We want to build a tethered magnetic crawler for steel tanks, hulls and the outside of big pipes: two tracks, a camera that tilts, and an eddy-current weld probe in front. We sell through dealers to inspection firms who now pay for scaffolding or divers. About 100 a year. It's a premium tool, so reliability comes before price, but the cost still has to be sensible.

It has to go end-on through a 400 mm manhole, stay under 500 mm long with the probe on (free tether not counted) and under 9 kg. One technician carries it, puts it on the wall and gets it off again. It climbs vertical steel at 3.5 m/min or better with 4.5 kg of customer kit on top (four M5 threads, 100 x 40 mm) and 30 m of tether hanging, steers on the spot there, and crosses 3 mm weld caps. Pipes start at 914 mm outside diameter. The crew will clip a safety line to it. It works from 0 to 50 °C and in flooded tanks down to 60 m, IP68. The probe should cover a 45 mm strip in one pass. The operator must see from 60 degrees below level, up and over to 135 degrees, with light wherever he looks and some way to judge the size of a defect on the screen.

It runs from our present controller: 48 V, 2.5 A at most, with the stop button, over our 100 m tether, 8 mm thick with an aramid braid. Dealers should be able to swap a track with hand tools. We're a small machine shop with a few fitters, so no moulds or castings unless there's truly no other way.

**Design reasoning**

**What the wall asks**

The pieces add up to about 7.7 kg. With 4.5 kg of payload that is 12.2 kg, or 120 N, and 30 m of tether adds about 28 N. At a friction of 0.5 the magnets must therefore pull at least 296 N just to stop it sliding, and well over that for safety. Sixty metres of water is 0.6 MPa on every cover, window and shaft seal. The manhole limits the diagonal of the front view, not the width alone.

**Magnets that clear a weld**

Magnets could sit in the belts. With a cleat every 21.8 mm, about eight on each side touch the steel, so for 500 N in all each would need over 30 N. Every one would be torn off at the rear by the motor, and the belts would collect scale. I hang the magnets between hull and tracks instead, where they never touch.

A gap of 3 mm would pull harder, but a 3 mm weld running lengthwise would ground it. The cans clear the steel by 6 mm and have 30 degree ramps at their ends. Each of the four holds a Halbach row of neodymium blocks, 20 + 15 + 20 mm long, behind a 1 mm floor. I estimate 510 N together, 570 N once the belts have settled by 0.5 mm, and 300 N with the belts on top of a 3 mm weld. These pulls are still to be tested.

On a 914 mm pipe the belts stand on their inner edges, 97 mm from the middle, and the crown rises 10.4 mm between them. Above each can lie three 2 mm shims. Two come out for this, and the cans then clear the pipe by 3.2 mm. Once the belts have settled, that is too little for a 3 mm weld running along the pipe, so there the third comes out too and makes it 5.2 mm. Elsewhere it stays in, as it keeps the magnets nearer.

A hull 12 mm up would clear the crown by 1.6 mm and ground on such a weld. Its underside therefore lies 15 mm up, as does the middle of the nose plate's, and 1.6 mm remain above the weld. This leaves 4 mm under the boards.

**The motor goes inside the belt**

Two 92 mm gearmotors end to end need 184 mm, and there are 162 mm between the tracks. Staggered, they would take the electronics' place. So each motor lies lengthwise inside its belt and turns the cross shaft through bevels.

The 22 mm motor gives 29 mN m at 8600 rpm. Through 150:1 at 60% and 2:1 at 96% that is 5 N m at 28.7 rpm. The sprocket has 14 teeth of 10 mm pitch, so one turn is 140 mm and the speed 4.0 m/min.

Climbing takes 148 N x 22.3 mm / 2 = 1.65 N m a track. Belt friction on the sliders and the seals bring it to an estimated 2.8 N m. Skidding round raises that to 4.0 N m at a friction of 0.5 and 5.2 N m at 1. The second figure is above the rated 5 but below the drive's peak of 6 N m.

The pinion's hollow shank runs in two needle bearings, and a bronze ring takes its thrust, so the gearhead carries torque only. The 8 mm stainless shaft ends carry 3 N m each at the peak. The pin holes leave a torsion modulus of about 74 mm³, so that is 41 MPa. A power-off brake holds the crawler when the stop button cuts the supply.

**Keeping 60 m of water out**

Drive shafts and trunnions leave through two spring-loaded PTFE seals rated for 15 bar, against 6; the idlers have one such seal on each side. Covers close on O-rings squeezed by 20%. The hull's lid is 4 mm thick over an opening of 70 x 126 mm: 0.57 x 0.6 x (70/4)² = 105 MPa, well within the 276 MPa yield of 6061-T6. The main window, 5 mm glass on a 32 mm seat, sees 1.24 x 0.6 x (16/5)² = 7.6 MPa. Water presses it onto that seat, and an O-ring round its edge does the sealing. A lamp's 3 mm glass on its 20.5 mm seat sees 8.7 MPa. Annealed borosilicate is usually held to 7 MPa, so both must be toughened or thicker.

**A head that looks over its shoulder**

A fixed dome would save the rotary seals. The camera with its lens needs a ball of 72 mm to tilt in, so the dome with its wall would be nearly as big as a drum, and lights inside it would shine back into the lens. I use a sealed drum, 84 mm across, between two supports. Camera, two face lights, two lamps and two parallel line lasers tilt together. The lasers are 69 mm apart and give the operator his scale.

The lead enters through a hollow trunnion and ends at an eight-way slip ring, so tilting doesn't twist it. The lamps set the limits: they reach 102 mm from the axis and the deck lies 58 mm below it.

A 16 mm gearmotor gives 0.28 N m x 4 x 90% = 1 N m. The seals take about 0.3 at depth, and 1.2 kg carried 25 mm off the axis takes another 0.3.

**A probe that rides the weld**

One rigid block of coils would lift as a whole on a weld cap. Each of the six coils has its own sprung finger instead, trailing from the wheels' axle, with room to rise 7 mm. The outer coils' centres are 52.5 mm apart.

The whole probe pivots 15 degrees each way. Two springs of 19.7 N act 13 mm behind the pivot and give 0.51 N m. Even if the full 0.8 kg of probe and bracket hung 50 mm out, it would need only 0.39, so the probe stays on the steel under a ceiling.

**Made a hundred at a time**

Most pieces are milled or turned from 6061-T6 and anodised. The hull and the pockets in the side plates' backs have inside corners of 5.5 mm or more, which a 10 mm cutter reaches. Deck, thin plates, shims and gaskets are laser-cut. The probe's shell and fingers are sintered from PA12, which needs no tooling. The belt is the one moulded piece: teeth inside and cleats outside, round endless aramid cords, can't be cut from stock.

Shafts, trunnions, tow bar and pivot rod are stainless 316. The tow bar's 7 mm waist takes 330 N in mid-span at 330 x 51 / 4 / 33.7 = 125 MPa.

Motors, bevels, bearings, seals, magnets, camera, lasers, glass, slip ring, coils and connectors are bought.

**Leads**

The tether plugs into the middle of the hull's rear wall, and its braid is cast into a ferrule pinned in a saddle at the deck's tail, so the plug carries no pull. Head and probe leads have smaller sockets with six and four ways, so no plug fits its neighbour. Head and probe have their own resettable fuses; a short in either leaves the tracks driving.

**Building and servicing it**

Tracks, hull, magnet modules, probe and head are built separately. The hull is hung under the deck, then probe, magnets, head and tracks are added, and last the handles, leads and tether. Hull, head and tracks have test plugs for a leak check.

A track comes off by four screws and one plug, and returns on two dowels. The supports have screws of their own from below, so the head stays set meanwhile.

**Against the brief**

- Manhole: met. 286 x 195 mm with the lamps level is 346 mm across the corners.
- Length: met, about 440 mm including the leads' loops.
- Mass: to be weighed. The model comes to an estimated 7.7 kg; the larger magnets, the lever, the probe's new shell and the other changes called for below must fit into the 1.3 kg that are left, and the magnets must be sized to carry the full 9 kg.
- Payload threads: met, 100 x 40 mm.
- Climbing speed: met, 4.0 m/min.
- Steering on the wall: the torque is met at a friction of 0.5; at 1 it runs in overload. Grip is the tighter limit. At 0.5 the climbing track must push (1.65 + 1.2) / 0.0223 = 128 N, and its half of the grip is also 128 N, so turning on the spot fully laden is missed for want of any reserve. It needs larger magnets, whose size has to be worked out with the drives and the supply, as they load both more; the turn is then to be tested.
- Holding when laden: 255 N of grip against 148 N with the tether, to be tested.
- 3 mm welds: clearance met, grip missed for want of any margin. On the weld there are 150 N, against 120 N without hanging tether and 148 N with 30 m. The safety line must be on, and the larger magnets must be sized to hold here with a margin of their own.
- 914 mm pipe: clearance met with new belts for runs along the pipe, but for a rub on welds round it. Over a 3 mm weld along it, with all three shims out, the cans keep 5.2 - 3 = 2.2 mm and hull and nose plate 15 - 10.4 - 3 = 1.6 mm, each at least 0.5 mm less once the belts, which stand on their edges here, have sunk; how far is to be worked out. Grip there is to be tested. Round the pipe it is missed: the steel falls away by 58²/914 = 3.7 mm and more at the cans' middles, so they pull less than on a weld, and the larger magnets must allow for this too. Scanning is missed there as well: at the probe's wheels the steel lies some 50 mm down, and they drop only 17, so the probe needs a bracket that sets it lower. Along the pipe the probe's wheels ride 8.3 mm up and tip it, which takes 5.9 of its fingers' 7 mm, so for a 3 mm weld they need 2 mm more travel. A 3 mm weld round the pipe, crossed with the third shim in, rubs the rear cans just behind the belts by 3 + 0.5 - 3.2 = 0.3 mm once these have settled. Taking the third out there too would cost grip on the weld, so this must be settled with the larger magnets.
- 60 m: to be tested for the vehicle once its windows are stronger, missed for the probe. Its printed shell is only IP67, and it comes off for diving. To dive it needs a milled shell on O-rings, and a keypad and feeds for 6 bar; the springs must be worked out for the added weight.
- 0 to 50 °C: to be tested at both ends. The track drivers run closest to their limit.
- Scan width: the span is met, 52.5 mm. The 8 mm coils stand 2.5 mm apart, so whether a crack between them shows is to be tested.
- View: the tilt is met, 74 degrees down to 156 up, and light and scale turn with it. At 60 degrees down the nose plate shades the face lights; what the lamps give there is to be tested. With the probe on, though, the view ahead is missed from about 21 degrees down: the lens is then 107 mm up and the probe's front edge 62 mm, 120 mm further on, and below that line probe and bracket hide the steel. For work by camera alone both come off, the probe by its pivot's two screws, its plug and its lead's clip, and the bracket by four screws. The tow bar goes with the bracket, so a second nose plate with its own tow bar comes in the box to take its place, with a blind plug for the probe's socket. Can the buyer accept the hidden steel while scanning?
- Supply: 2.2 A at the peak with the present magnets, met if the controller makes up the tether's drop, which the buyer has to confirm. The larger ones have only 0.3 A more to draw on, so this is to be worked out again with them.
- Safety line: missed for a fall. The tow bar takes a steady 330 N, but the jerk still has to be worked out and tested. The line needs a shock absorber, and the bar and its fixings must be sized for the force that this lets through; a thicker bar leaves less room for the karabiner.
- Track swap: met.
- One-person handling: carrying and removal are missed. The handles' openings are 46 x 17 mm, too small for a gloved hand, and must grow. Peeling it off by the tail takes 285 x (27 + 152) / 218 = 234 N plus some 35 N of weight, which is hard work. A lever must be added that lifts the tail and also lets it down slowly, clear of fingers; its force has to be worked out for the larger magnets.
- Tooling: one mould, for the belt. A bought T10 belt with bonded cleats must be ruled out first.
- Cost: not costed.
- Reliability: not shown. The lives of belts, gears, seals and springs have to be worked out and tested.

Two more points are tight. The probe's springs are close to their stress limit at the upper stop, and the tilt has no brake, only friction, whose hold without power must be worked out.

The model below still lacks the larger magnets and handles, the stronger windows, the fingers' added travel, the lever, a tow bar sized for a fall, the probe's new shell and its lower bracket for runs round a pipe. These and the view past the probe must be settled before it is released. The second nose plate, its tow bar and the blind plug must still be added to the parts list.

design.py (build123d, millimetres) builds the pieces and their assembly, and ends with product, the parts list, where each made piece names the folder of its shop programs. Part 1 of 4:

FILE: design.py
"""Tethered magnetic inspection crawler: two track modules, a tilting camera head with two lamps, and an eddy-current probe in front.

+X is the robot's left, it drives toward -Y, and Y = 0 lies under the tilt axis.
"""

import math
from collections import defaultdict
from dataclasses import dataclass
from functools import cache, partial

from build123d import *


SIDES = (1, -1)  # left, right
X, Y, Z = Vector(1, 0, 0), Vector(0, 1, 0), Vector(0, 0, 1)

# ---------------------------------------------------------------- standard sizes
PITCH = {2: 0.4, 2.5: 0.45, 3: 0.5, 4: 0.7, 5: 0.8}  # ISO metric coarse
CLEARANCE = {2: 2.4, 2.5: 2.9, 3: 3.4, 4: 4.5}  # ISO 273 medium
CAP_HEAD = {2: (3.8, 1.5), 2.5: (4.5, 2), 3: (5.5, 2.5), 4: (7, 3)}  # ISO 4762: head, key
BUTTON_HEAD = {3: (5.7, 1.65, 2), 4: (7.6, 2.2, 2.5), 5: (9.5, 2.75, 3)}  # ISO 7380: head, height, key
SUNK_HEAD = {3: (6.72, 2), 4: (8.96, 2.5)}  # ISO 10642: head, key
BEARINGS = {"688": (8, 16, 5), "6803": (17, 26, 5)}  # bore, outside, width
NEEDLES = {"HK0808": (8, 12, 8), "HK1010": (10, 14, 10)}  # DIN 618 drawn cups
GLANDS = {10: (1, 7, 13, 18, 5.2), 12: (1.5, 8, 15, 22, 7.2)}  # pitch, thread length, across flats, height, bore
CORD, GROOVE_W, GROOVE_DEEP = 1.5, 2, 1.2  # O-ring cord and its groove: squeezed 20%
SQUEEZED = 0.8  # flat rubber between its hard stops, as a share of its thickness
BOARD_T = 1.6
LEAD = 0.4  # lead-in chamfer
SEAL_LEAD = 0.6  # a bore that an O-ring enters opens so much a side, by a 60 degree cone
DOWEL_D = 3  # ISO 2338
DOWEL_SLOT = 1  # the rear dowel of a pair stands in a slot, H7 across and so much longer than wide
PRESS = 0.006  # K7 seats lie so much under a bearing's outside diameter, k5 journals so much over its bore
NEEDLE_PRESS = 0.03  # a drawn cup takes its size from its seat, R6 in aluminium: so much under its outside diameter, and H6 from there
RAMP = 30  # degrees, at the ends of what slides over a weld or under the belt's teeth

# ---------------------------------------------------------------- track module: X outward from the belt's middle, Z from the axles
TRACK_X, AXLE_Z = 112, 26
IDLER_Y, DRIVE_Y = -40, 130
BELT_W, BELT_T = 30, 2.3
CLEATS, CLEAT_BASE, CLEAT_TOP, CLEAT_START = 22, 6, 3.5, 14
BELT_PITCH, BELT_TEETH, SPROCKET_TEETH, BELT_TOOTH = 10, 48, 14, (2.5, 3.5, 5.3)  # DIN 7721 T10 tooth: height, tip, root
BELT_PITCH_R = BELT_PITCH * SPROCKET_TEETH / (2 * math.pi)
BELT_CORDS, BELT_FACING = (28, 0.6), 0.6  # width and thickness of the cord layer, and the cloth on the toothed side
BELT_R = BELT_PITCH_R - BELT_CORDS[1] / 2 - BELT_FACING  # the belt's inner face round the sprockets, which puts the cords on the pitch circle
BELT_TIP_R, CLEAT_H = BELT_R - BELT_TOOTH[0], AXLE_Z - BELT_R - BELT_T
WHEEL_FLANGE_R, IDLER_FLANGE_R, WHEEL_FLANGE_X, WHEEL_X = 22.5, 21, 15.2, 21.5
CASE_X, CASE_Z, CASE_FRONT, CASE_SPLIT, CASE_REAR = 22, 17, -10, 97, 107
COVER_T, COVER_OPENING, COVER_SCREWS = 4, 25, [(s * 18, t * 6) for s in SIDES for t in SIDES]  # the motor is plugged in behind this cover
COVER_Y = CASE_FRONT - COVER_T
CASE_BORE, CASE_WALL, WAIST_X, WAIST_Y = 28, 2, 17, {1: (25, 83), -1: (44, 83)}
CASE_SCREWS = [(x, z) for x in (19, -19) for z in (5, -5)]
CASE_RELIEF, CASE_RELIEF_Z = 3.5, 10  # room for those screws' heads
NECK_X, BOSS_X, BOSS_D, GEAR_ROOM_D, PINION_ROOM_D = 8.5, 16, 33, 27, 13.5
CAP_THREAD, CAP_SEAL_D, CAP_IN, CAP_THREAD_X, CAP_FLANGE_X, CAP_OUT, CAP_SNOUT_D = 28, 28.5, 9, 12.5, 17.5, 21, 19
CAP_SPANNER_R = 11.5
SHAFT_SEAL, SEAL_BACK = (8, 15, 3), (8.6, 0.7)  # bore and thickness of the wall that backs the seals against the water
SHIM_D, SHIM_T = 12, 0.5  # one at each bearing, chosen to set backlash and end play
FLANGE_Y, COLLAR_D, COLLAR_T, FLANGE_REAR, FLANGE_DOWEL_R = 90, 31, 2, 103, 10.5
FLANGE_GROOVES = (92.5, 100)
FLANGE_RELIEF = 0.3  # behind the flange's spigot, so that only its collar seats on the gear case
MOTOR_D, MOTOR_L, MOTOR_PILOT, MOTOR_SCREW_R, MOTOR_SOCKET = 22, 92, 12, 9, (4, 12, 3)
MOTOR_SHAFT_D, MOTOR_SHAFT_L, MOTOR_FLAT = 6, 20, 2  # the flat, from the axis
BEVEL_MODULE, BEVEL_PINION, BEVEL_WHEEL, BEVEL_FACE = 0.8, 16, 32, 4.5
# The pinion's shank runs in two needle bearings, so the gearhead gives torque only. At the peak they carry 1000 and 400 N, under a fifth of their static ratings.
PINION_END_Y, NEEDLE_Y, THRUST_D, THRUST_PLAY = 94, {"HK0808": 94.5, "HK1010": 106}, 13.8, 0.05
THRUST_T = NEEDLE_Y["HK1010"] - FLANGE_REAR - 2 * THRUST_PLAY
SHAFT_D, SHAFT_X, SHAFT_COLLAR_D, WHEEL_HUB_D = 8, 28, 10, 15.6
WHEEL_SEAT_X = CAP_IN - SHIM_T
KEY, KEY_L, KEY_SEAT, KEY_WAY = 3, 14, 1.8, 1.4  # DIN 6885 A; at the peak 90 MPa in the hard hub and 70 in the shaft
SPROCKET_IN, SPROCKET_HUB_D, SPROCKET_PIN_X, SPROCKET_PIN_D = NECK_X + 0.3, 24, 24.8, 2.5
SPROCKET_GAP = (2.8, 3.5, 25, 1.1)  # depth, floor, flank angle, corner. Seven teeth take the peak's 270 N at 0.6 MPa of shear
IDLER_BORE, IDLER_HOLE_R, IDLER_HOLE_D, IDLER_HOLES = 13, 13.8, 7, 10
IDLER_BEARING_X, IDLER_SEAL = 12, (8, 18, 3)
IDLER_RING, IDLER_RING_X, IDLER_GROOVE_W = (7.6, 9.6, 0.8), IDLER_BEARING_X + BEARINGS["688"][2], 0.9  # snap ring SW 8: groove, outside, thickness
PLATE_T, PLATE_R = 9, 18
PLATE_OUT = CASE_X + PLATE_T
PLATE_SCREW_Y, PLATE_SCREW_Z, PLATE_NOTCH, PLATE_NOTCH_DEEP = (18, 102), 13.5, 7.6, 4.5
PLATE_POCKETS, PLATE_POCKET_DEEP = [((6, 114), 13), ((25, 49), 26), ((65, 95), 26)], 6.5  # from and to, height
WINDOW_Y, WINDOW_H, WINDOW_DEEP, TENSION_TRAVEL = (-49, 1), 17, 6.5, 3
TENSIONER_Y, TENSIONER_T, PRY_Y = (-46, -11), 6, -27
DRAW_X, DRAW_Z, DRAW_HEAD_Y = 27, 5, -53  # a screw in each plate's nose draws its end of the idler forward
TENSIONER_X = PLATE_OUT - WINDOW_DEEP
SLIDER_T, SLIDER_REAR, SLIDER_RAMP = round(BELT_TIP_R - CASE_Z, 2), 105, 1.2
RAIL_X, RAIL_Y, RAIL_H = (BELT_W / 2 + 0.4, 18.5), (3, 84), 3.5  # they keep the belt on while it skids round
SLIDER_SCREWS = [(x, y) for x in (18.4, -18.4) for y in (-2, 89)]
TRACK_GLAND_Y = 34
MOUNT_Y, MOUNT_SCREW_X, MOUNT_SCREW_Y, MOUNT_CHAMFER = (44, 124), 25.8, (60, 112), 2
MOUNT_DOWEL_Y, MOUNT_DOWEL_IN = (53, 119), 3.5  # tight in the block, and so far into the plate; the outer pair goes on into the deck

# ---------------------------------------------------------------- chassis
DECK_Z, DECK_T = 62, 5
DECK_TOP = DECK_Z + DECK_T
DECK_FRONT, DECK_REAR, DECK_X = -53, 178, 142
DECK_BAY, DECK_EAR_X, DECK_SIDE_Y, DECK_TAIL_X = (57, 36), {1: 79, -1: 84}, (49, 127), 78
DECK_WINDOW, DECK_WINDOW_Y = (64, 32), 100  # over the hull's test plug
DECK_HOLE, SUPPORT_HOLE, SMALL_HOLE_D = (138, 90), (-21, 79), 3
PAYLOAD_Y, PAYLOAD_HOLES = 140, (100, 40)  # four M5, behind the lamps' swing
HANDLE_X, HANDLE_W, HANDLE_Y, HANDLE_H, HANDLE_POST, HANDLE_BAR = 124.5, 13, (52, 126), 25, 14, 8
HANDLE_SCREW_Y = (HANDLE_Y[0] + HANDLE_POST / 2, HANDLE_Y[1] - HANDLE_POST / 2)
SUPPORT_X = {1: 71, -1: 82}  # the right support stands further out, beyond the slip ring
SUPPORT_T, SUPPORT_Y, SUPPORT_R, FOOT_X = 6, (-42, 162), 18, 105
FOOT_TOP, SUPPORT_OUT = DECK_TOP + SUPPORT_T, {s: x + SUPPORT_T for s, x in SUPPORT_X.items()}
SUPPORT_POCKET, SUPPORT_POCKET_DEEP = [(-8, 78), (133, 78), (22, 127), (22, 101), (-8, 101)], 3.5  # in the inner face
FOOT_CORNER_Y, FOOT_HOLE = (-3, 100), (89, 94)
SUPPORT_DOWEL_Y, SUPPORT_SCREW_Y = (-30, 130), (35, 65)  # from below; they keep the head set while a track is off
OFFSET_X, OFFSET_Y, OFFSET_T = 19, (50, 118), 8  # the right track's inner screws, moved out from under the support's upright
FOOT_SCREWS = {1: (84, -20), -1: (OFFSET_X - TRACK_X, -20)}  # the right one
CLIP_SCREW, CLIP_DROP = (-13, 112), 11
HULL_X, HULL_Y, HULL_Z, HULL_WALL, HULL_FLOOR = 46, (-20, 128), (15, 54), 11, 3  # the underside clears a 3 mm weld along the crown of a 914 mm pipe
HULL_WAIST_X, HULL_WAIST_Z, LEDGE_X, LEDGE_Z, HULL_CORNER = 40, 41, 25, 22, 6.5
KEEL_X, KEEL_Z, BOW_POCKET = 34, 17, (17, (19, 39), 7)  # the pocket lies behind the nose plate: half width, from and to, depth
HORN_X, NOSE_REAR = 24, -29  # two horns carry the nose plate, and leave 11.5 round the tow bar for a karabiner
HULL_MID, HULL_L = sum(HULL_Y) / 2, HULL_Y[1] - HULL_Y[0]
HULL_ROOM = (2 * (HULL_X - HULL_WALL), HULL_L - 2 * HULL_WALL)
SEAL_LAND = 2  # from an opening to the middle of its O-ring groove
LID_T, LID_BOSS_D, HULL_SCREW_X, HULL_HANG_Y = 4, 8, 41.8, (48, 110)
LID_SCREWS = [(s * HULL_SCREW_X, y) for s in SIDES for y in (-5, 21, 79)] + [(s * 22, y) for s in SIDES for y in (HULL_Y[0] + 4.2, HULL_Y[1] - 4.2)]
HULL_HANGERS = [(s * HULL_SCREW_X, y) for s in SIDES for y in HULL_HANG_Y]
HULL_PLUG = (0, 100)  # test plug
SOCKET_Z, SOCKET_THREAD, SOCKET_HEX, PLUG_L = 35, 12, 6, 30  # the tether's, in the middle
LEAD_SOCKET_X, LEAD_PLUG_L = {"Probe": 27, "Head": -27}, 24  # smaller, with four and six ways, so that no plug fits its neighbour
TRACK_SOCKET, TRACK_SOCKET_THREAD, TRACK_SOCKET_HEX, ELBOW = (65, 31), (10, 6), 3, (13, 12)  # ELBOW: from the plug's mouth to its outlet, and the outlet's length
TRACK_PLUG_X = HULL_WAIST_X + TRACK_SOCKET_HEX + 0.5
POWER_BOARD, POWER_BOARD_Y, DRIVER_BOARD, DRIVER_BOARD_Y, BOARD_SCREW_X = (67, 62), 78, (67, 22), (31, 6), 29.5
BRIDGE_AT, CONVERTER_AT, HEAT_PAD = (14, 5), (16, 13), (16, 12, 4.5)  # a pad under each H-bridge and the 24 V converter leads its heat into the hull's floor
POWER_HOLES = [(s * BOARD_SCREW_X, y) for s in SIDES for y in (27, -27)]
DRIVER_HOLES = [(s * BOARD_SCREW_X, 0) for s in SIDES]
BOARD_SCREWS = [(x, POWER_BOARD_Y + y) for x, y in POWER_HOLES] + [(x, y) for y in DRIVER_BOARD_Y for x, _ in DRIVER_HOLES]
SADDLE_Y, SADDLE_W, SADDLE_T, SADDLE_BORE, SADDLE_FOOT, SADDLE_SCREW = 186, 28, 12, 20, (158, 7), (8.5, 164)  # the plug passes the bore
TETHER_D, HEAD_LEAD_D, PROBE_LEAD_D, TRACK_LEAD_D = 8, 5, 7, 5
FERRULE_Y, FERRULE_CONE, FERRULE_WAIST, FERRULE_SPIGOT, BOOT_L = (-15, 8), (15, 15), 13, (11.5, 8), 42  # from the lock pin
LOCK_PIN_D = 5
LOCK_PIN_Z = SOCKET_Z - (FERRULE_WAIST + LOCK_PIN_D) / 2 - 0.1
# Four modules pull 510 N on thick steel across the 7 mm drawn, 570 N when belts and deck have given 0.5 mm, and 300 N on top of a 3 mm weld.
CAN_X, CAN_Y, CAN_W, CAN_L, CAN_Z, CAN_FLOOR, CAN_SCREW = 68.5, (-13, 112), 23, 76, (6, 48), 1, (-2, 34.5)
CAN_RAMP, CAN_BEVEL = 3, 0.8  # height of the ramps at the ends, and of the long edges' chamfer
MAGNET, CROSS_MAGNET = (20, 20, 20), (20, 15, 20)  # a Halbach row: north down, lengthwise, south down
STACK_L = 2 * MAGNET[1] + CROSS_MAGNET[1]
CAN_ROOM, KEEPER_RIB, KEEPER_POCKET = (20.6, 62.2, 5.2), 4, (17, 54, 5)
KEEPER_SCREW = (6, 4.5)
MAGNET_SHIMS, MAGNET_SHIM_T = 3, 2  # two come out to run along a pipe: the cans then clear a 1219 mm one by 5 mm and a 914 mm one by 3. The third comes out too where a weld runs along it
KEEPER_TOP = DECK_Z - MAGNET_SHIMS * MAGNET_SHIM_T

# ---------------------------------------------------------------- head: from the tilt axis, looking along -Y
TILT_Z, TILT_POSE = 125, 14
DRUM_R, DRUM_X = 42, 54.5
DRUM_BORE, DRUM_SEAT, DRUM_ROOM = 72, 8, 71.4
FACE_Y, FACE_T, FACE_Z, FACE_CORNER, FACET_Y, FACE_CHAMFER = -47, 10, 33, (39, 21), -27, 1
FACE_FRONT = FACE_Y - FACE_T
FACE_SCREWS = [(s * x, t * z) for s in SIDES for t in SIDES for x, z in ((36, 29.5), (50.5, 18.5))], [(s * 50.5, 0) for s in SIDES]
FACE_COUNTER, OPENING, OPENING_R = (2.6, 4), (90, 48), 8.5  # the two middle screws sit deeper and are shorter
RIB_Z = 32  # the rib that takes the lamps' screws
LENS_Z, LENS_D, LENS_CHAMFER = 2, 36, 2
GLASS_D, GLASS_T, GASKET_T = 42, 5, 1.5
# Each window is sealed on its rim by an O-ring, and the water presses it onto a hard seat. The gasket in front is only a cushion.
GLASS_CORD, GLASS_GROOVE_W, SEAT_T, SEAT_RIM = 2, 2.7, 1.2, 1.3
GLASS_GLAND_D = GLASS_D + 2 * SQUEEZED * GLASS_CORD
GASKET_SET = SQUEEZED * GASKET_T
LIGHTS, LIGHT_GLASS, LIGHT_BORE = [(s * 34.5, -16) for s in SIDES], (13, 2), 10.5
LASERS, LASER_GLASS, LASER_D, LASER_L, LASER_SEAT = [(s * 34.5, 14) for s in SIDES], (5, 1.5), 6, 14, 4
LED_BOARD_D, LED_SEAT = 14, BOARD_T + 0.2  # bedded in heat-conducting glue
CRADLE, CRADLE_T, CRADLE_BORE, SHELF_W, SHELF_T, SHELF_Y = (86, 46), 6, 30, 34, 5, -9
CRADLE_SCREWS = [(s * 24.2, z) for s in SIDES for z in (18, -17)]
CAMERA, CAMERA_Y, CAMERA_SCREWS = (42, 50, 32), -38, [(s * 11, y) for s in SIDES for y in (-32, -14)]
SHELF_Z = LENS_Z - CAMERA[2] / 2
FACE_SOCKET, FACE_SOCKET_Y = (14, 7, 4), -24.5  # under the shelf: the face's lights and lasers come off by one plug
SIDE_CAP_X, HUB_D, HUB_X, SIDE_SCREWS, SIDE_SCREW_R, SIDE_NOTCH, SIDE_NOTCH_DEEP = 62, 36, 70.5, 8, 39, 5.2, 3
SPIGOT_X, RECESS_X, RECESS_D, SIDE_GROOVE_X, SIDE_CORD = 47, 53, 63, 50.5, 2
SIDE_PLUG_R = 28
SIDE_POCKET, SIDE_POCKET_R, SIDE_POCKET_ANGLES = (11, 5), 25, (0, 30, 120, 150, 210, 240, 270, 330)
TILT_BEARING_X, TILT_SEAL, TILT_SEAL_X, BACK_UP_T = 55, (20, 28, 4), 61, 1
TRUNNION_END_D, TRUNNION_FLAT, TRUNNION_IN, GEAR_SEAT_D, GEAR_SEAT_X, HOLLOW_OUT = 16, 7, 52, 12, 41, 98
KNOB_D, KNOB_L, KNOB_FLANGE_D, KNOB_FLANGE_T, KNOB_STUD, KNOB_KEY = 19, 19, 24, 2, 10, 8
TILT_MODULE, TILT_GEAR, TILT_PINION, TILT_FACE, TILT_BACKLASH, TILT_PIN_X, TILT_HUB_X = 0.5, 80, 20, 5, 0.04, 44.5, 42
TILT_MESH_ROOM = 0.1  # added to the centre distance, for the motor plate's play on its posts
TILT_CENTRES = TILT_MODULE * (TILT_GEAR + TILT_PINION) / 2 + TILT_MESH_ROOM
POST_R, POST_L, POST_ANGLES = 25, 12, (60, 180, 300)  # from the rear
POST_HOLE = 3.2  # ISO 273 fine
POST_X = RECESS_X - POST_L
MOTOR_PLATE_T, MOTOR_PLATE_R, MOTOR_PLATE_BORE = 3, 30, 18
TILT_MOTOR_D, TILT_MOTOR_L, TILT_MOTOR_PILOT, TILT_MOTOR_SCREW, TILT_SHAFT_D = 16, 48, 7, 6.5, 3
ENCODER_BOARD, ENCODER_SCREW, HEAD_BOARD_D = (20, 33), 13, 59
SLIP_RING_D, SLIP_RING_X, SLIP_ROTOR_D = 12.4, (48, 68), 5
LAMP_X, LAMP_Z, LAMP_L, LAMP_D, BARREL_D, LAMP_CONE = 30, 55, 75, 30, 22, (40, 46)
LAMP_THREAD, LAMP_SEAL_D, BARREL_L, LAMP_LIP, LAMP_MOUTH, LAMP_GLASS = 26, 27, 56, 69.5, (21.5, 26), (23, 3)
LAMP_CORD = 1
LAMP_GLAND_D = LAMP_GLASS[0] + 2 * SQUEEZED * LAMP_CORD
STUB_THREAD, STUB_L, STUB_SEAL_D, STUB_GROOVE, STUB_TAPPED = 10, 8, 10.8, (1, 3.2), 6.3  # the groove: from the shoulder
LAMP_FOOT_L, EAR_X, EAR_Y, EAR_W, EAR_Z = 15, 14, 4.5, 9, 47
FEED_D, FEED_L, FEED_Y, FEED_Z, FEED_GROOVE_Z = 6, 12, -4.5, 34, 44.4
FEED_PIN, LAMP_SOCKET_L = (3, 2.5), 3.8  # a lamp plugs itself in as it is set on the drum

# ---------------------------------------------------------------- probe bracket and probe
NOSE_X, NOSE_T, NOSE_Z, NOSE_NOTCH_X, NOSE_NOTCH_Z, NOSE_LIP = 48, 12, (13, 69), 25.5, 35, 4
NOSE_FRONT = NOSE_REAR - NOSE_T
NOSE_ARCH = (15, 15)  # half width and height of the underside's raised middle, from which it slopes down to the sides
NOSE_SCREWS = [(s * 29, z) for s in SIDES for z in (19.5, 35)]
TOW_BAR, TOW_D, TOW_END_D, TOW_END_L = (-35, 50), 7, 8.5, 5
CHEEK_X, CHEEK_T, CHEEK_SCREW_Z = 38, 8, (24, 39)
CHEEK = [(NOSE_FRONT, 17), (NOSE_FRONT, 56), (-98, 64.5, 6), (-98, 23, 5)]
PIVOT, PIVOT_D, BARREL_R, YOKE_X, BUSH_D, BUSH_L = (-92, 58), 6, 5.5, 31, 8, 8
TIE_ROD, TIE_ROD_D = (-63, 52), 10
BAR_Y, BAR_Z, BAR_SCREW_Y, BAR_DOWEL_Y = (-86, -56), (23, 31), -62, -80
PROBE_SWING, STOP_FACE, TONGUE_W, STOP_W, STOP_Y = 15, 3, 22, 12, (-81, -72)  # the yoke stops on the spring bar's tongue and post
TAIL_L, TAIL_Z, YOKE_PAD, PAD_Z, YOKE_SCREWS = 20.5, (-14, -5), 6, 26, [(s * 20, 34) for s in SIDES]
SPRING_X, SPRING_Y, SPRING_D, SPRING_WIRE, SPRING_SEAT = 14, -79, 8, 1, 5
SPRING_MOUTH = (10.5, 3)  # each seat opens wider, as the spring leans when the yoke swings
SPRING_PRELOAD = 8.5  # 19.7 N each: 0.5 N m, three times the probe's weight under a ceiling
SPRING_L = PIVOT[1] + TAIL_Z[0] - BAR_Z[1] + 2 * SPRING_SEAT
PROBE_W, PROBE_Y, PROBE_CORNER, PROBE_FLOOR, SEAM_Z, SEAM_T, PROBE_WALL = 125, (-176, -108), 11, 20, 48, 2, 3
PROBE_MID = sum(PROBE_Y) / 2
PROBE_LID_Z, LID_SCREW_Z = SEAM_Z + SEAM_T * SQUEEZED, SEAM_Z + 8
SPACER_D, SPACER_HOLE = 5.6, 6.4  # collars that take the screws' force past the gasket and the flap
PROBE_TOP = 65
PROBE_SHOULDER = [(55, 0, 0, 0), (58.5, 0.4, 0.8, 2), (61.5, 2, 4.5, 3), (63.8, 5, 11, 3), (PROBE_TOP, 10, 19, 2)]  # height, inset at the sides, at the ends, bow of the front
PROBE_SCREWS, PROBE_BOSS_R = [(s * 40, y) for s in SIDES for y in (-170, -114)], 5.5
KEYPAD, KEYPAD_AT, THUMB_REST, THUMB_REST_AT, SIDE_GRIP = (38, 21), (-20, -144), (12, 24), (48, -143), (30, 4)
INDEX_X, INDEX_W = (-26, 0, 26), 1.5
PROBE_AXLE_Y, PROBE_AXLE_D, PROBE_WHEEL_R, PROBE_WHEEL_W, PROBE_LUG_X, PROBE_LUG_T, PROBE_LUG_R = -162, 4, 13, 8, 52, 6, 7.5
AXLE_CLIP, AXLE_CLIP_X, AXLE_END = (3.2, 7, 0.6), PROBE_LUG_X + PROBE_LUG_T + 1.4, 61.5  # DIN 6799 3.2: groove, outside, thickness
PROBE_AXLE, PROBE_GLAND = (PROBE_AXLE_Y, PROBE_WHEEL_R), (-142, 37)
COILS, COIL_D, COIL_H, COIL_PITCH, COIL_Y = 6, 8, 5, 10.5, 34  # each in a finger that trails from the wheels' axle
FINGER_W, FINGER_HUB_R, FINGER_SOLE, FINGER_L, FINGER_BACK = COIL_PITCH - 0.3, 4.5, (28, 40), 50, 8
FINGER_SWING, FINGER_TOE, FINGER_STOP = (-3, 12), (-9, -6), (13, 26)  # a coil drops 1.8 and rises 7; toe and back stop on the base
FINGER_SPRING_Y, FINGER_SPRING_D, FINGER_SPRING_WIRE, FINGER_SPRING_L, FINGER_PRELOAD = 20, 5, 0.3, 11, 6.5  # 0.35 N at each coil
GUIDE_X, GUIDE_T, COIL_FEED, COIL_FEED_Y = COILS * COIL_PITCH / 2 + 0.15, 3, (4, 5), -120.5
COIL_X = [(k - (COILS - 1) / 2) * COIL_PITCH for k in range(COILS)]
PROBE_BOARD, PROBE_BOARD_Z, PROBE_HOLES = (78, 40), 29, [(s * 29.5, y) for s in SIDES for y in (15.5, -15.5)]
FLAP_PLATE_W, FLAP_PLATE_Z, FLAP_PLATE_T, FLAP_PLATE_SCREWS = 72, (26, 51), 4, [(s * 24, 42.5) for s in SIDES]
FLAP_W, FLAP_Z, FLAP_T = 101, (3, 24), 2
FLAP_SET = SQUEEZED * FLAP_T
FLAP_BAR_W, FLAP_BAR_Z, FLAP_BAR_T, FLAP_SCREWS = 80, (25, 38), 8, [(x, 33) for x in (-30, 0, 30)]

# ---------------------------------------------------------------- plugs on the boards, from each board's middle
PLUGS = {
    "power": {"tether": (0, 26.5), "head": (-17.5, 26.5), "probe": (15.5, 26.5), "left": (-12, -26.5), "right": (12, -26.5)},
    "driver": {"supply": (-12, 6.5), "track": (11.5, -6)},
    "head": {"ring": (0, 7.5), "motor": (23.5, 0), "encoder": (-2.4, -24), "camera": (-3, 24), "face": (-18, -4.5), "lamps": (-18, 6.5)},
    "encoder": {"head": (0, -6.5)},
    "led": {"wires": (0, -3.4)},
    "probe": {"lead": (34, 0), "coils": (-8, 16), "keys": (6, -16)},
}
PLUG_H, RIBBON, BEND = 6, 1.2, 3.8


# ================================================================ drawing aids
def at(point, way=Z, across=None):
    """A place whose Z points along way."""
    return Plane(origin=point, z_dir=way, x_dir=across).location


def polar(r, angle):
    return r * math.cos(math.radians(angle)), r * math.sin(math.radians(angle))


def outline(corners):
    """A flat face through corners (x, y) or (x, y, radius)."""
    points, edges, arcs = [Vector(c[0], c[1]) for c in corners], [], []
    for k, (p, c) in enumerate(zip(points, corners)):
        radius = c[2] if len(c) > 2 else 0
        back, on = (points[k - 1] - p).normalized(), (points[(k + 1) % len(points)] - p).normalized()
        half = math.radians(back.get_angle(on)) / 2
        arcs.append((p + back * (radius / math.tan(half)), p + (back + on).normalized() * (radius / math.sin(half) - radius), p + on * (radius / math.tan(half))) if radius else (p, p, p))
    for k, (start, middle, end) in enumerate(arcs):
        if (start - arcs[k - 1][2]).length > 1e-6:
            edges.append(Edge.make_line(arcs[k - 1][2], start))
        if (end - start).length > 1e-6:
            edges.append(Edge.make_three_point_arc(start, middle, end))
    face = Face(Wire(edges))
    return face if face.normal_at().Z > 0 else -face


def both_halves(half):
    return half + [(-c[0], *c[1:]) for c in reversed(half)]


def span(a, b, radius=0):
    """The rectangle from a[0] to a[1] by b[0] to b[1]."""
    return outline([(a[0], b[0], radius), (a[1], b[0], radius), (a[1], b[1], radius), (a[0], b[1], radius)])


def chamfered(profile):
    """A turned profile's corners (r, z) or (r, z, chamfer) as plain points."""
    points = []
    for k, c in enumerate(profile):
        near = [profile[k - 1], profile[(k + 1) % len(profile)]] if len(c) > 2 else []
        points += [tuple(round(c[i] + (n[i] - c[i]) * c[2] / math.dist(n[:2], c[:2]), 4) for i in (0, 1)) for n in near] or [c]
    return points


def section(profile):
    """The half section that revolves about Z."""
    return Face(Wire.make_polygon([(r, 0, z) for r, z in chamfered(profile)]))


def groove(r, z, deep=GROOVE_DEEP, wide=GROOVE_W):
    """An outside groove in a profile that runs toward +Z."""
    return [(r, z - wide / 2), (r - deep, z - wide / 2), (r - deep, z + wide / 2), (r, z + wide / 2)]


def across_x(x):
    """Sketch in (Y, Z), extrude toward +X."""
    return Plane.YZ.offset(x)


def across_y(y):
    """Sketch in (X, Z), extrude toward -Y."""
    return Plane.XZ.offset(-y)


def ramps(ends, z, rise):
    """The wedges in (Y, Z) that come off a face at height z, at its two ends."""
    run = abs(rise) / math.tan(math.radians(RAMP))
    return [outline([(y, z), (y + s * run, z), (y, z + rise)]) for s, y in zip(SIDES, ends)]


@dataclass(frozen=True)
class Drilling:
    """A hole that runs down Z from its mouth."""

    d: float
    depth: float
    through: bool = False
    pitch: float = 0  # tapped to depth
    fit: bool = False  # reamed or bored
    flat: bool = False  # flat floor
    sink: float = 0  # diameter of a cone at the mouth
    angle: float = 90  # that cone's
    counter: tuple = ()  # counterbore: diameter, depth
    slot: float = 0  # milled so much longer than wide, along X
    band: str = "H7"  # of a bored fit

    @property
    def core(self):
        return round(self.d - (0.2 if self.fit and not self.flat else self.pitch), 2)

    @property
    def drilled(self):
        return self.depth if self.through or self.flat else round(self.depth + 1.8 * self.pitch + 0.7 * self.fit, 1)

    def profile(self):
        r, core = self.d / 2, self.core / 2
        if self.counter:
            mouth = [(self.counter[0] / 2, 0), (self.counter[0] / 2, -self.counter[1]), (r, -self.counter[1])]
        else:
            mouth = [(self.sink / 2, 0), (r, (r - self.sink / 2) / math.tan(math.radians(self.angle / 2)))] if self.sink else [(r, 0)]
        pilot = [(core, -self.depth), (core, -self.drilled)] if self.drilled > self.depth else []
        point = 0 if self.through or self.flat else core / math.tan(math.radians(70))
        return [(0, 0), *mouth, (r, -self.depth), *pilot, (0, -self.drilled - point)]


def tapped(d, depth, through=False, pitch=0):
    return Drilling(d, depth, through, pitch or PITCH[d])


def clear(d, depth, counter=0):
    return Drilling(CLEARANCE[d], depth, True, counter=(CAP_HEAD[d][0] + 0.5, counter) if counter else ())


def sunk(d, depth):
    return Drilling(CLEARANCE[d], depth, True, sink=SUNK_HEAD[d][0])


def reamed(d, depth, through=False):
    return Drilling(d, depth, through, fit=True, flat=d >= 8, sink=d + 1.5 * LEAD)


def needle_seat(outside, depth):
    return Drilling(outside - NEEDLE_PRESS, depth, fit=True, flat=True, sink=outside + 1.5 * LEAD, band="H6")


def dowel_slot(depth):
    return Drilling(DOWEL_D, depth, fit=True, flat=True, sink=DOWEL_D + 1.5 * LEAD, slot=DOWEL_SLOT)


def seal_bore(d, depth):
    return Drilling(d, depth, fit=True, flat=True, sink=d + 2 * SEAL_LEAD, angle=60)


def seat(d, depth):
    return Drilling(d, depth, flat=True)


HOLE_TABLE = []  # the holes of the pieces built so far: the programs take their drilling from it


def slot_room(hole):
    """What a slot and its lead-in take away."""
    with BuildPart() as room:
        for width, depth, taper in ((hole.d, hole.depth, 0), (hole.sink, (hole.sink - hole.d) / 2, 45)):
            with BuildSketch(Plane(origin=(0, 0, 0), x_dir=X, z_dir=-Z)):
                SlotCenterToCenter(hole.slot, width)
            extrude(amount=depth, taper=taper)
    return room.part


def drill(hole, places):
    """Cuts the hole at each place in the piece that is being built."""
    HOLE_TABLE.extend((hole, place) for place in places)
    room = slot_room(hole) if hole.slot else Solid.revolve(section(hole.profile()), 360, Axis.Z)
    with Locations(*places):
        add(room, mode=Mode.SUBTRACT)


def dowel_seats(depth, pair, way):
    """A reamed hole for the front dowel of a pair, and for the rear one a slot that points at it."""
    front, rear = pair
    drill(reamed(DOWEL_D, depth), [at(front, way)])
    drill(dowel_slot(depth), [at(rear, way, Y)])


def flank(module, teeth, backlash, below=0):
    """One involute flank as (radius, half angle of the tooth), from root to tip."""
    pitch_r, angle = module * teeth / 2, math.radians(20)
    base, root, tip = pitch_r * math.cos(angle), pitch_r - 1.25 * module - below, pitch_r + module
    involute = lambda r: math.tan(a := math.acos(min(base / r, 1))) - a
    half = lambda r: (math.pi * module / 2 - backlash) / (2 * pitch_r) + involute(pitch_r) - involute(r)
    return [(r, half(r)) for r in (root, max(base, root + 0.1), pitch_r, tip)]


def tooth_edges(side, spot):
    """The edges of one tooth; spot(radius, angle) gives a point."""
    a, b = [spot(r, -t) for r, t in side], [spot(r, t) for r, t in reversed(side)]
    return [Edge.make_line(a[0], a[1]), Edge.make_three_point_arc(*a[1:]), Edge.make_line(a[3], b[0]), Edge.make_three_point_arc(*b[:3]), Edge.make_line(b[2], b[3])]


def spur_outline(module, teeth, backlash):
    side, step, edges = flank(module, teeth, backlash), 2 * math.pi / teeth, []
    for k in range(teeth):
        spot = lambda r, t: Vector(r * math.cos(k * step + t), r * math.sin(k * step + t))
        edges += [*tooth_edges(side, spot), Edge.make_line(spot(*side[0]), spot(side[0][0], step - side[0][1]))]
    return Face(Wire(edges))


def bevel_teeth(teeth, mate):
    """One tooth of a straight bevel gear with its apex at the origin, and the two ends of its root cone."""
    cone, r, z = math.atan2(teeth, mate), BEVEL_MODULE * teeth / 2, BEVEL_MODULE * mate / 2
    inner, back_r = 1 - BEVEL_FACE / math.hypot(r, z), r / math.cos(cone)
    side, ends = flank(BEVEL_MODULE, teeth / math.cos(cone), 0.06, below=0.3), []
    for k in (inner, 1):
        spot = lambda q, t: Vector(r + (q * math.cos(t) - back_r) * math.cos(cone), q * math.sin(t), z - (q * math.cos(t) - back_r) * math.sin(cone)) * k
        edges = tooth_edges(side, spot)
        ends.append(Wire([*edges, Edge.make_line(edges[-1] @ 1, edges[0] @ 0)]))
    root = (r - 1.25 * BEVEL_MODULE * math.cos(cone), z + 1.25 * BEVEL_MODULE * math.sin(cone))
    return Solid.make_loft(ends, ruled=True), [(root[0] * k, root[1] * k) for k in (inner - 0.02, 1.02)]


# ================================================================ track module
def belt_place(s):
    """The place on the belt's inner face, s along its pitch line from the rear, with X pointing outward."""
    bend, run = math.pi * BELT_PITCH_R, DRIVE_Y - IDLER_Y
    half, s = divmod(s + bend / 2, bend + run)
    angle = math.degrees(min(s, bend) / BELT_PITCH_R) - 90
    x, y = polar(BELT_R, angle)
    return Location((0, 0), 180 * half) * Location((run / 2 + x - max(s - bend, 0), y), angle)


def make_belt_cords():
    width, thickness = BELT_CORDS
    with BuildPart() as cords:
        with BuildSketch():
            SlotCenterToCenter(DRIVE_Y - IDLER_Y, 2 * BELT_PITCH_R + thickness)
            SlotCenterToCenter(DRIVE_Y - IDLER_Y, 2 * BELT_PITCH_R - thickness, mode=Mode.SUBTRACT)
        extrude(amount=width / 2, both=True)
    return cords.part


def belt_loop(under=0):
    """The room inside the belt, out to so far under its toothed face."""
    height, tip, root = BELT_TOOTH
    tip, root = tip / 2 - 0.7 * under, root / 2 - under
    with BuildSketch() as loop:
        SlotCenterToCenter(DRIVE_Y - IDLER_Y, 2 * (BELT_R + under))
        with Locations(*[belt_place(k * BELT_PITCH) for k in range(BELT_TEETH)]):
            add(outline([(0, -root), (BELT_T, -root), (BELT_T, root), (0, root), (under - height, tip), (under - height, -tip)]), mode=Mode.SUBTRACT)
    return loop.sketch


def make_belt_facing():
    with BuildPart() as facing:
        with BuildSketch():
            add(belt_loop(BELT_FACING))
            add(belt_loop(), mode=Mode.SUBTRACT)
        extrude(amount=BELT_W / 2, both=True)
    return facing.part


def make_track_belt():
    # 80 Shore A. The rubber runs through the cords' open weave into the teeth; the weave is drawn solid
    cleat = outline([(BELT_T - 0.5, -CLEAT_BASE / 2), (BELT_T + CLEAT_H, -CLEAT_TOP / 2), (BELT_T + CLEAT_H, CLEAT_TOP / 2), (BELT_T - 0.5, CLEAT_BASE / 2)])
    with BuildPart() as belt:
        with BuildSketch():
            SlotCenterToCenter(DRIVE_Y - IDLER_Y, 2 * (BELT_R + BELT_T))
            add(belt_loop(BELT_FACING), mode=Mode.SUBTRACT)
            with Locations(*[belt_place(CLEAT_START + k * BELT_TEETH * BELT_PITCH / CLEATS) for k in range(CLEATS)]):
                add(cleat)
        extrude(amount=BELT_W / 2, both=True)
        add(make_belt_cords(), mode=Mode.SUBTRACT)
    return belt.part


def make_motor_case():
    with BuildPart() as case:
        with BuildSketch(Plane.XY.offset(-CASE_Z)):
            add(span((-CASE_X, CASE_X), (CASE_FRONT, CASE_SPLIT)))
            for s in SIDES:
                add(span((s * WAIST_X, s * 2 * CASE_X), WAIST_Y[s], 7), mode=Mode.SUBTRACT)
        extrude(amount=2 * CASE_Z)
        drill(seat(COLLAR_D + 0.2, COLLAR_T), [at((0, CASE_SPLIT, 0), Y)])
        drill(seal_bore(CASE_BORE, CASE_SPLIT - COLLAR_T - CASE_FRONT - CASE_WALL), [at((0, CASE_SPLIT - COLLAR_T, 0), Y)])
        drill(tapped(3, 6.5), [at((x, CASE_SPLIT, z), Y) for x, z in CASE_SCREWS])
        drill(tapped(4, 8.7), [at((s * CASE_X, PLATE_SCREW_Y[0], t * PLATE_SCREW_Z), s * X) for s in SIDES for t in SIDES])
        drill(tapped(3, 7), [at((x, y, t * CASE_Z), t * Z) for x, y in SLIDER_SCREWS for t in SIDES])
        drill(tapped(10, 10, True, pitch=1), [at((-CASE_X, TRACK_GLAND_Y, 0), -X)])  # M10 x 1 cable gland
        drill(Drilling(COVER_OPENING, CASE_WALL, True, flat=True), [at((0, CASE_FRONT, 0), -Y)])
        drill(tapped(3, 7), [at((x, CASE_FRONT, z), -Y) for x, z in COVER_SCREWS])
    return case.part


def make_motor_cover():
    middle = COVER_OPENING / 2 + SEAL_LAND
    with BuildPart() as cover:
        with BuildSketch(across_y(CASE_FRONT)):
            RectangleRounded(2 * CASE_X - 0.4, 2 * CASE_Z - 0.4, 2)
        extrude(amount=COVER_T)
        with BuildSketch(across_y(CASE_FRONT)):
            Circle(middle + GROOVE_W / 2)
            Circle(middle - GROOVE_W / 2, mode=Mode.SUBTRACT)
        extrude(amount=GROOVE_DEEP, mode=Mode.SUBTRACT)
        drill(sunk(3, COVER_T), [at((x, COVER_Y, z), -Y) for x, z in COVER_SCREWS])
        drill(tapped(4, COVER_T, True), [at((0, COVER_Y, 0), -Y)])  # test plug
    return cover.part


def make_gear_case():
    _, bearing_d, bearing_w = NEEDLES["HK1010"]
    floor, shoulder = FLANGE_REAR + FLANGE_RELIEF, NEEDLE_Y["HK1010"] + bearing_w
    with BuildPart() as case:
        with BuildSketch(across_x(-CASE_X)):
            add(span((CASE_SPLIT, CASE_REAR), (-CASE_Z, CASE_Z)))
        extrude(amount=2 * CASE_X)
        with BuildSketch(across_x(-NECK_X)):
            add(outline([(CASE_REAR, -CASE_Z), (DRIVE_Y + CASE_Z, -CASE_Z, CASE_Z), (DRIVE_Y + CASE_Z, CASE_Z, CASE_Z), (CASE_REAR, CASE_Z)]))
        extrude(amount=2 * NECK_X)
        with Locations(at((0, DRIVE_Y, 0), X)):
            Cylinder(BOSS_D / 2, 2 * BOSS_X)
        with BuildSketch(across_x(BOSS_X), across_x(-CASE_X)):
            add(span((CASE_REAR - CASE_RELIEF, CASE_REAR + CASE_RELIEF), (-CASE_RELIEF_Z, CASE_RELIEF_Z), 2.2))
        extrude(amount=CASE_X - BOSS_X, mode=Mode.SUBTRACT)
        drill(Drilling(GEAR_ROOM_D, 2 * BOSS_X, True, flat=True), [at((BOSS_X, DRIVE_Y, 0), X)])
        drill(seal_bore(CAP_SEAL_D, BOSS_X - CAP_THREAD_X), [at((s * BOSS_X, DRIVE_Y, 0), s * X) for s in SIDES])
        drill(tapped(CAP_THREAD, CAP_THREAD_X - 7.8, True, pitch=1), [at((s * CAP_THREAD_X, DRIVE_Y, 0), s * X) for s in SIDES])
        drill(seal_bore(CASE_BORE, floor - CASE_SPLIT), [at((0, CASE_SPLIT, 0), -Y)])
        drill(needle_seat(bearing_d, shoulder - floor), [at((0, floor, 0), -Y)])
        drill(Drilling(PINION_ROOM_D, 4, True, flat=True), [at((0, shoulder, 0), -Y)])
        drill(reamed(2, 4 - FLANGE_RELIEF), [at((0, floor, FLANGE_DOWEL_R + 0.5), -Y)])
        drill(clear(3, CASE_REAR - CASE_RELIEF - CASE_SPLIT), [at((x, CASE_SPLIT, z), -Y) for x, z in CASE_SCREWS])
        drill(tapped(4, 8.7), [at((s * CASE_X, PLATE_SCREW_Y[1], t * PLATE_SCREW_Z), s * X) for s in SIDES for t in SIDES])
    return case.part


def motor_flange_profile():
    r, length, collar = CASE_BORE / 2 - 0.02, FLANGE_REAR - FLANGE_Y, CASE_SPLIT - FLANGE_Y
    front, rear = (y - FLANGE_Y for y in FLANGE_GROOVES)
    cup, step = (NEEDLES["HK0808"][1] - NEEDLE_PRESS) / 2, PINION_END_Y - FLANGE_Y
    return [(MOTOR_PILOT / 2, 0, LEAD), (r, 0, LEAD), *groove(r, front), (r, collar - COLLAR_T), (COLLAR_D / 2, collar - COLLAR_T), (COLLAR_D / 2, collar), (r, collar), *groove(r, rear), (r, length, LEAD),
            (cup, length), (cup, step), (MOTOR_PILOT / 2, step - 1)]


MOTOR_SCREWS = [polar(MOTOR_SCREW_R, a) for a in range(45, 360, 90)]


def make_motor_flange():
    length = FLANGE_REAR - FLANGE_Y
    with BuildPart() as flange:
        revolve(section(motor_flange_profile()), Axis.Z)
        drill(clear(2, length, counter=5), [at((x, y, length)) for x, y in MOTOR_SCREWS])
        drill(seat(2.1, 3), [at((FLANGE_DOWEL_R + 0.5, 0, length))])
    return flange.part


def thrust_ring_profile():
    bore = NEEDLES["HK0808"][0] / 2 - 0.015
    return [(bore, 0, 0.2), (THRUST_D / 2, 0, 0.1), (THRUST_D / 2, THRUST_T, 0.1), (bore, THRUST_T, 0.2)]


def make_thrust_ring():
    """Pressed against the pinion's shoulder, it runs between the motor flange and the larger needle bearing's cup."""
    with BuildPart() as ring:
        revolve(section(thrust_ring_profile()), Axis.Z)
    return ring.part


def bearing_seat(number):
    _, outside, width = BEARINGS[number]
    return outside - PRESS, width


def bearing_cap_profile():
    bearing_d, bearing_w = bearing_seat("688")
    seals, land = CAP_OUT - 2 * SHAFT_SEAL[2], CAP_SEAL_D / 2 - 0.03
    root = CAP_SEAL_D / 2 - GROOVE_DEEP
    return [(bearing_d / 2, CAP_IN, LEAD), (CAP_THREAD / 2, CAP_IN, 0.7), (CAP_THREAD / 2, CAP_THREAD_X), (root, CAP_THREAD_X), (root, BOSS_X - 1), (land, BOSS_X - 1), (land, BOSS_X),
            (BOSS_D / 2, BOSS_X), (BOSS_D / 2, CAP_FLANGE_X, 0.3), (CAP_SNOUT_D / 2, CAP_FLANGE_X), (CAP_SNOUT_D / 2, CAP_OUT, 0.3), (SHAFT_SEAL[1] / 2, CAP_OUT, LEAD), (SHAFT_SEAL[1] / 2, seals),
            (SEAL_BACK[0] / 2, seals), (SEAL_BACK[0] / 2, seals - SEAL_BACK[1]), (6.5, seals - SEAL_BACK[1]), (6.5, CAP_IN + bearing_w), (bearing_d / 2, CAP_IN + bearing_w)]


def make_bearing_cap():
    with BuildPart() as cap:
        revolve(section(bearing_cap_profile()), Axis.Z)
        drill(Drilling(2.5, 2), [at((s * CAP_SPANNER_R, 0, CAP_FLANGE_X)) for s in SIDES])  # for a pin spanner
    return cap.part


def drive_shaft_profile(stock=0):
    r, collar = SHAFT_D / 2 + stock, SHAFT_COLLAR_D / 2 + stock
    return [(0, -SHAFT_X), (r, -SHAFT_X, 0.6 + stock), (r, -WHEEL_SEAT_X), (collar, -WHEEL_SEAT_X), (collar, WHEEL_SEAT_X), (r, WHEEL_SEAT_X), (r, SHAFT_X, 0.6 + stock), (0, SHAFT_X)]


def make_drive_shaft():
    with BuildPart() as shaft:
        revolve(section(drive_shaft_profile()), Axis.Z)
        with BuildSketch(across_x(SHAFT_COLLAR_D / 2 - KEY_SEAT)):  # DIN 6885 keyseat
            SlotOverall(KEY_L, KEY, rotation=90)
        extrude(amount=KEY, mode=Mode.SUBTRACT)
        drill(Drilling(SPROCKET_PIN_D, SHAFT_D, True), [at((0, SHAFT_D / 2, s * SPROCKET_PIN_X), Y) for s in SIDES])
    return shaft.part


def sprocket_profile():
    cup, snout, hub, bore = BOSS_D / 2 + 0.5, CAP_SNOUT_D / 2 + 0.5, SPROCKET_HUB_D / 2, SHAFT_D / 2 + 0.01
    return [(cup, SPROCKET_IN, 0.3), (BELT_R, SPROCKET_IN), (BELT_R, WHEEL_FLANGE_X), (WHEEL_FLANGE_R, WHEEL_FLANGE_X, 0.5), (WHEEL_FLANGE_R, WHEEL_X, 1), (hub, WHEEL_X), (hub, SHAFT_X, 1),
            (bore, SHAFT_X, LEAD), (bore, WHEEL_X, LEAD), (snout, WHEEL_X), (snout, CAP_FLANGE_X + 0.5), (cup, CAP_FLANGE_X + 0.5)]


def sprocket_gap():
    depth, floor, angle, corner = SPROCKET_GAP
    root = BELT_R - depth
    mouth = floor / 2 + (WHEEL_FLANGE_R - root) * math.tan(math.radians(angle))
    return outline([(WHEEL_FLANGE_R, mouth), (root, floor / 2, corner), (root, -floor / 2, corner), (WHEEL_FLANGE_R, -mouth)])


def make_sprocket():
    with BuildPart() as sprocket:
        revolve(section(sprocket_profile()), Axis.Z)
        with BuildSketch(Plane.XY.offset(SPROCKET_IN)):
            with PolarLocations(0, SPROCKET_TEETH):
                add(sprocket_gap())
        extrude(amount=WHEEL_FLANGE_X - SPROCKET_IN, mode=Mode.SUBTRACT)
        drill(Drilling(SPROCKET_PIN_D, SPROCKET_HUB_D, True), [at((0, SPROCKET_HUB_D / 2, SPROCKET_PIN_X), Y)])
    return sprocket.part

def idler_profile():
    bearing, seal, seal_x = bearing_seat("688")[0] / 2, IDLER_SEAL[1] / 2, WHEEL_X - IDLER_SEAL[2]
    half = [(BELT_TIP_R, WHEEL_FLANGE_X), (IDLER_FLANGE_R, WHEEL_FLANGE_X), (IDLER_FLANGE_R, WHEEL_X, 1), (seal, WHEEL_X, LEAD), (seal, seal_x), (bearing, seal_x, 0.3), (bearing, IDLER_BEARING_X), (IDLER_BORE / 2, IDLER_BEARING_X)]
    return half + [(c[0], -c[1], *c[2:]) for c in reversed(half)]


def make_idler():
    with BuildPart() as idler:
        revolve(section(idler_profile()), Axis.Z)
        drill(Drilling(IDLER_HOLE_D, 2 * WHEEL_X, True), [at((*polar(IDLER_HOLE_R, k * 360 / IDLER_HOLES), WHEEL_X)) for k in range(IDLER_HOLES)])
    return idler.part


def idler_axle_profile(stock=0):
    r = (SHAFT_D + PRESS) / 2 + stock
    ring = groove(r, IDLER_RING_X + IDLER_GROOVE_W / 2, r - IDLER_RING[0] / 2, IDLER_GROOVE_W)
    half = [(SHAFT_COLLAR_D / 2, IDLER_BEARING_X), (r, IDLER_BEARING_X), *ring, (r, CASE_X, LEAD + stock), (CLEARANCE[4] / 2, CASE_X)]
    return [(c[0], -c[1], *c[2:]) for c in reversed(half)] + half


def make_idler_axle():
    with BuildPart() as axle:
        revolve(section(idler_axle_profile()), Axis.Z)
    return axle.part


def side_plate(gland):
    """Its outer face looks along +X."""
    nose = IDLER_Y - PLATE_R
    with BuildPart() as plate:
        with BuildSketch(across_x(CASE_X)):
            with Locations(((IDLER_Y + DRIVE_Y) / 2, 0)):
                SlotCenterToCenter(DRIVE_Y - IDLER_Y, 2 * PLATE_R)
        extrude(amount=PLATE_T)
        chamfer(plate.faces().sort_by(Axis.X)[-1].edges(), 0.8)
        with BuildSketch(across_x(PLATE_OUT)):
            add(span(WINDOW_Y, (-WINDOW_H / 2, WINDOW_H / 2), 2.5))
        extrude(amount=-WINDOW_DEEP, mode=Mode.SUBTRACT)
        with BuildSketch(across_x(PLATE_OUT)):
            with Locations(*[(y, t * (PLATE_SCREW_Z + PLATE_NOTCH / 2)) for y in PLATE_SCREW_Y for t in SIDES]):
                SlotCenterToCenter(PLATE_NOTCH, PLATE_NOTCH, rotation=90)
        extrude(amount=-PLATE_NOTCH_DEEP, mode=Mode.SUBTRACT)
        with BuildSketch(across_x(CASE_X)):
            for ends, height in PLATE_POCKETS:
                add(span(ends, (-height / 2, height / 2), 5.5))
        extrude(amount=PLATE_POCKET_DEEP, mode=Mode.SUBTRACT)
        with BuildSketch(across_x(PLATE_OUT)):
            with Locations((IDLER_Y, 0)):
                SlotCenterToCenter(2 * TENSION_TRAVEL, CLEARANCE[4])
            with Locations((DRIVE_Y, 0)):
                Circle(SPROCKET_HUB_D / 2 + 0.5)
            if gland:
                with Locations((TRACK_GLAND_Y, 0)):
                    Circle(8.5)
        extrude(amount=-PLATE_T, mode=Mode.SUBTRACT)
        drill(clear(4, PLATE_T - PLATE_NOTCH_DEEP), [at((PLATE_OUT - PLATE_NOTCH_DEEP, y, t * PLATE_SCREW_Z), X) for y in PLATE_SCREW_Y for t in SIDES])
        drill(tapped(4, 8.2), [at((MOUNT_SCREW_X, y, t * PLATE_R), t * Z) for y in MOUNT_SCREW_Y for t in SIDES])
        for t in SIDES:
            dowel_seats(MOUNT_DOWEL_IN + 0.5, [(MOUNT_SCREW_X, y, t * PLATE_R) for y in MOUNT_DOWEL_Y], t * Z)
        drill(clear(3, WINDOW_Y[0] + 0.5 - nose, counter=DRAW_HEAD_Y - nose), [at((DRAW_X, nose, DRAW_Z), -Y)])
    return plate.part


def make_outer_plate():
    return side_plate(gland=False)


def make_inner_plate():
    return side_plate(gland=True)


def tensioner(axle_hole):
    top = TENSIONER_X + TENSIONER_T
    with BuildPart() as block:
        with BuildSketch(across_x(TENSIONER_X)):
            add(span(TENSIONER_Y, (0.1 - WINDOW_H / 2, WINDOW_H / 2 - 0.1), 2.5))
        extrude(amount=TENSIONER_T)
        drill(axle_hole, [at((top, IDLER_Y, 0), X)])
        drill(Drilling(5, 3), [at((top, PRY_Y, 0), X)])
        drill(tapped(3, 13), [at((DRAW_X, TENSIONER_Y[0], DRAW_Z), -Y)])
    return block.part


def make_tension_block():
    return tensioner(sunk(4, TENSIONER_T))


def make_tension_nut():
    """On the inner side. One bolt from outside, through the hollow axle, locks both ends."""
    return tensioner(tapped(4, TENSIONER_T, True))


def make_slider():
    with BuildPart() as slider:
        with BuildSketch():
            add(span((0.2 - CASE_X, CASE_X - 0.2), (COVER_Y, SLIDER_REAR), 3))
        extrude(amount=SLIDER_T)
        with BuildSketch(across_x(0)):
            add(ramps((COVER_Y, SLIDER_REAR), SLIDER_T, -SLIDER_RAMP))
        extrude(amount=CASE_X, both=True, mode=Mode.SUBTRACT)
        with BuildSketch(Plane.XY.offset(SLIDER_T)):
            for s in SIDES:
                add(span([s * x for x in RAIL_X], RAIL_Y, 1.2))
        extrude(amount=RAIL_H)
        drill(clear(3, SLIDER_T), [at((x, y, SLIDER_T)) for x, y in SLIDER_SCREWS])
    return slider.part


def make_mount_block():
    top = DECK_Z - AXLE_Z
    with BuildPart() as block:
        with BuildSketch(across_x(CASE_X)):
            add(span(MOUNT_Y, (PLATE_R, top)))
        extrude(amount=PLATE_T)
        chamfer(block.faces().sort_by(Axis.X)[-1].edges().sort_by(Axis.Z)[-1], MOUNT_CHAMFER)
        drill(clear(4, top - PLATE_R), [at((MOUNT_SCREW_X, y, top)) for y in MOUNT_SCREW_Y])
        drill(reamed(DOWEL_D, top - PLATE_R, True), [at((MOUNT_SCREW_X, y, PLATE_R), -Z) for y in MOUNT_DOWEL_Y])
    return block.part


def make_offset_block():
    """It stays on the right track's inner plate, and takes the deck's screws in its shelf."""
    top, edge = DECK_Z - AXLE_Z, OFFSET_X - 4
    with BuildPart() as block:
        with BuildSketch(across_y(MOUNT_Y[1])):
            add(outline([(CASE_X, PLATE_R), (PLATE_OUT, PLATE_R), (PLATE_OUT, top), (edge, top), (edge, top - OFFSET_T), (CASE_X, top - OFFSET_T)]))
        extrude(amount=MOUNT_Y[1] - MOUNT_Y[0])
        drill(sunk(4, top - PLATE_R), [at((MOUNT_SCREW_X, y, top)) for y in MOUNT_SCREW_Y])
        drill(tapped(4, OFFSET_T, True), [at((OFFSET_X, y, top)) for y in OFFSET_Y])
    return block.part


# ================================================================ chassis
def mount_screws(side):
    """Through the deck: outer pair, inner pair."""
    outer, inner = ([(side * (TRACK_X + t * MOUNT_SCREW_X), y) for y in MOUNT_SCREW_Y] for t in SIDES)
    return outer, inner if side > 0 else [(OFFSET_X - TRACK_X, y) for y in OFFSET_Y]


CAN_SCREWS = [(s * (CAN_X + CAN_SCREW[0]), y + t * CAN_SCREW[1]) for s in SIDES for y in CAN_Y for t in SIDES]
HANDLE_SCREWS = [(s * HANDLE_X, y) for s in SIDES for y in HANDLE_SCREW_Y]
SADDLE_SCREWS = [(s * SADDLE_SCREW[0], SADDLE_SCREW[1]) for s in SIDES]
PAYLOAD_SCREWS = [(s * PAYLOAD_HOLES[0] / 2, PAYLOAD_Y + t * PAYLOAD_HOLES[1] / 2) for s in SIDES for t in SIDES]


def under_supports(ys, sides=SIDES):
    return [(s * (SUPPORT_X[s] + SUPPORT_T / 2), y) for s in sides for y in ys]
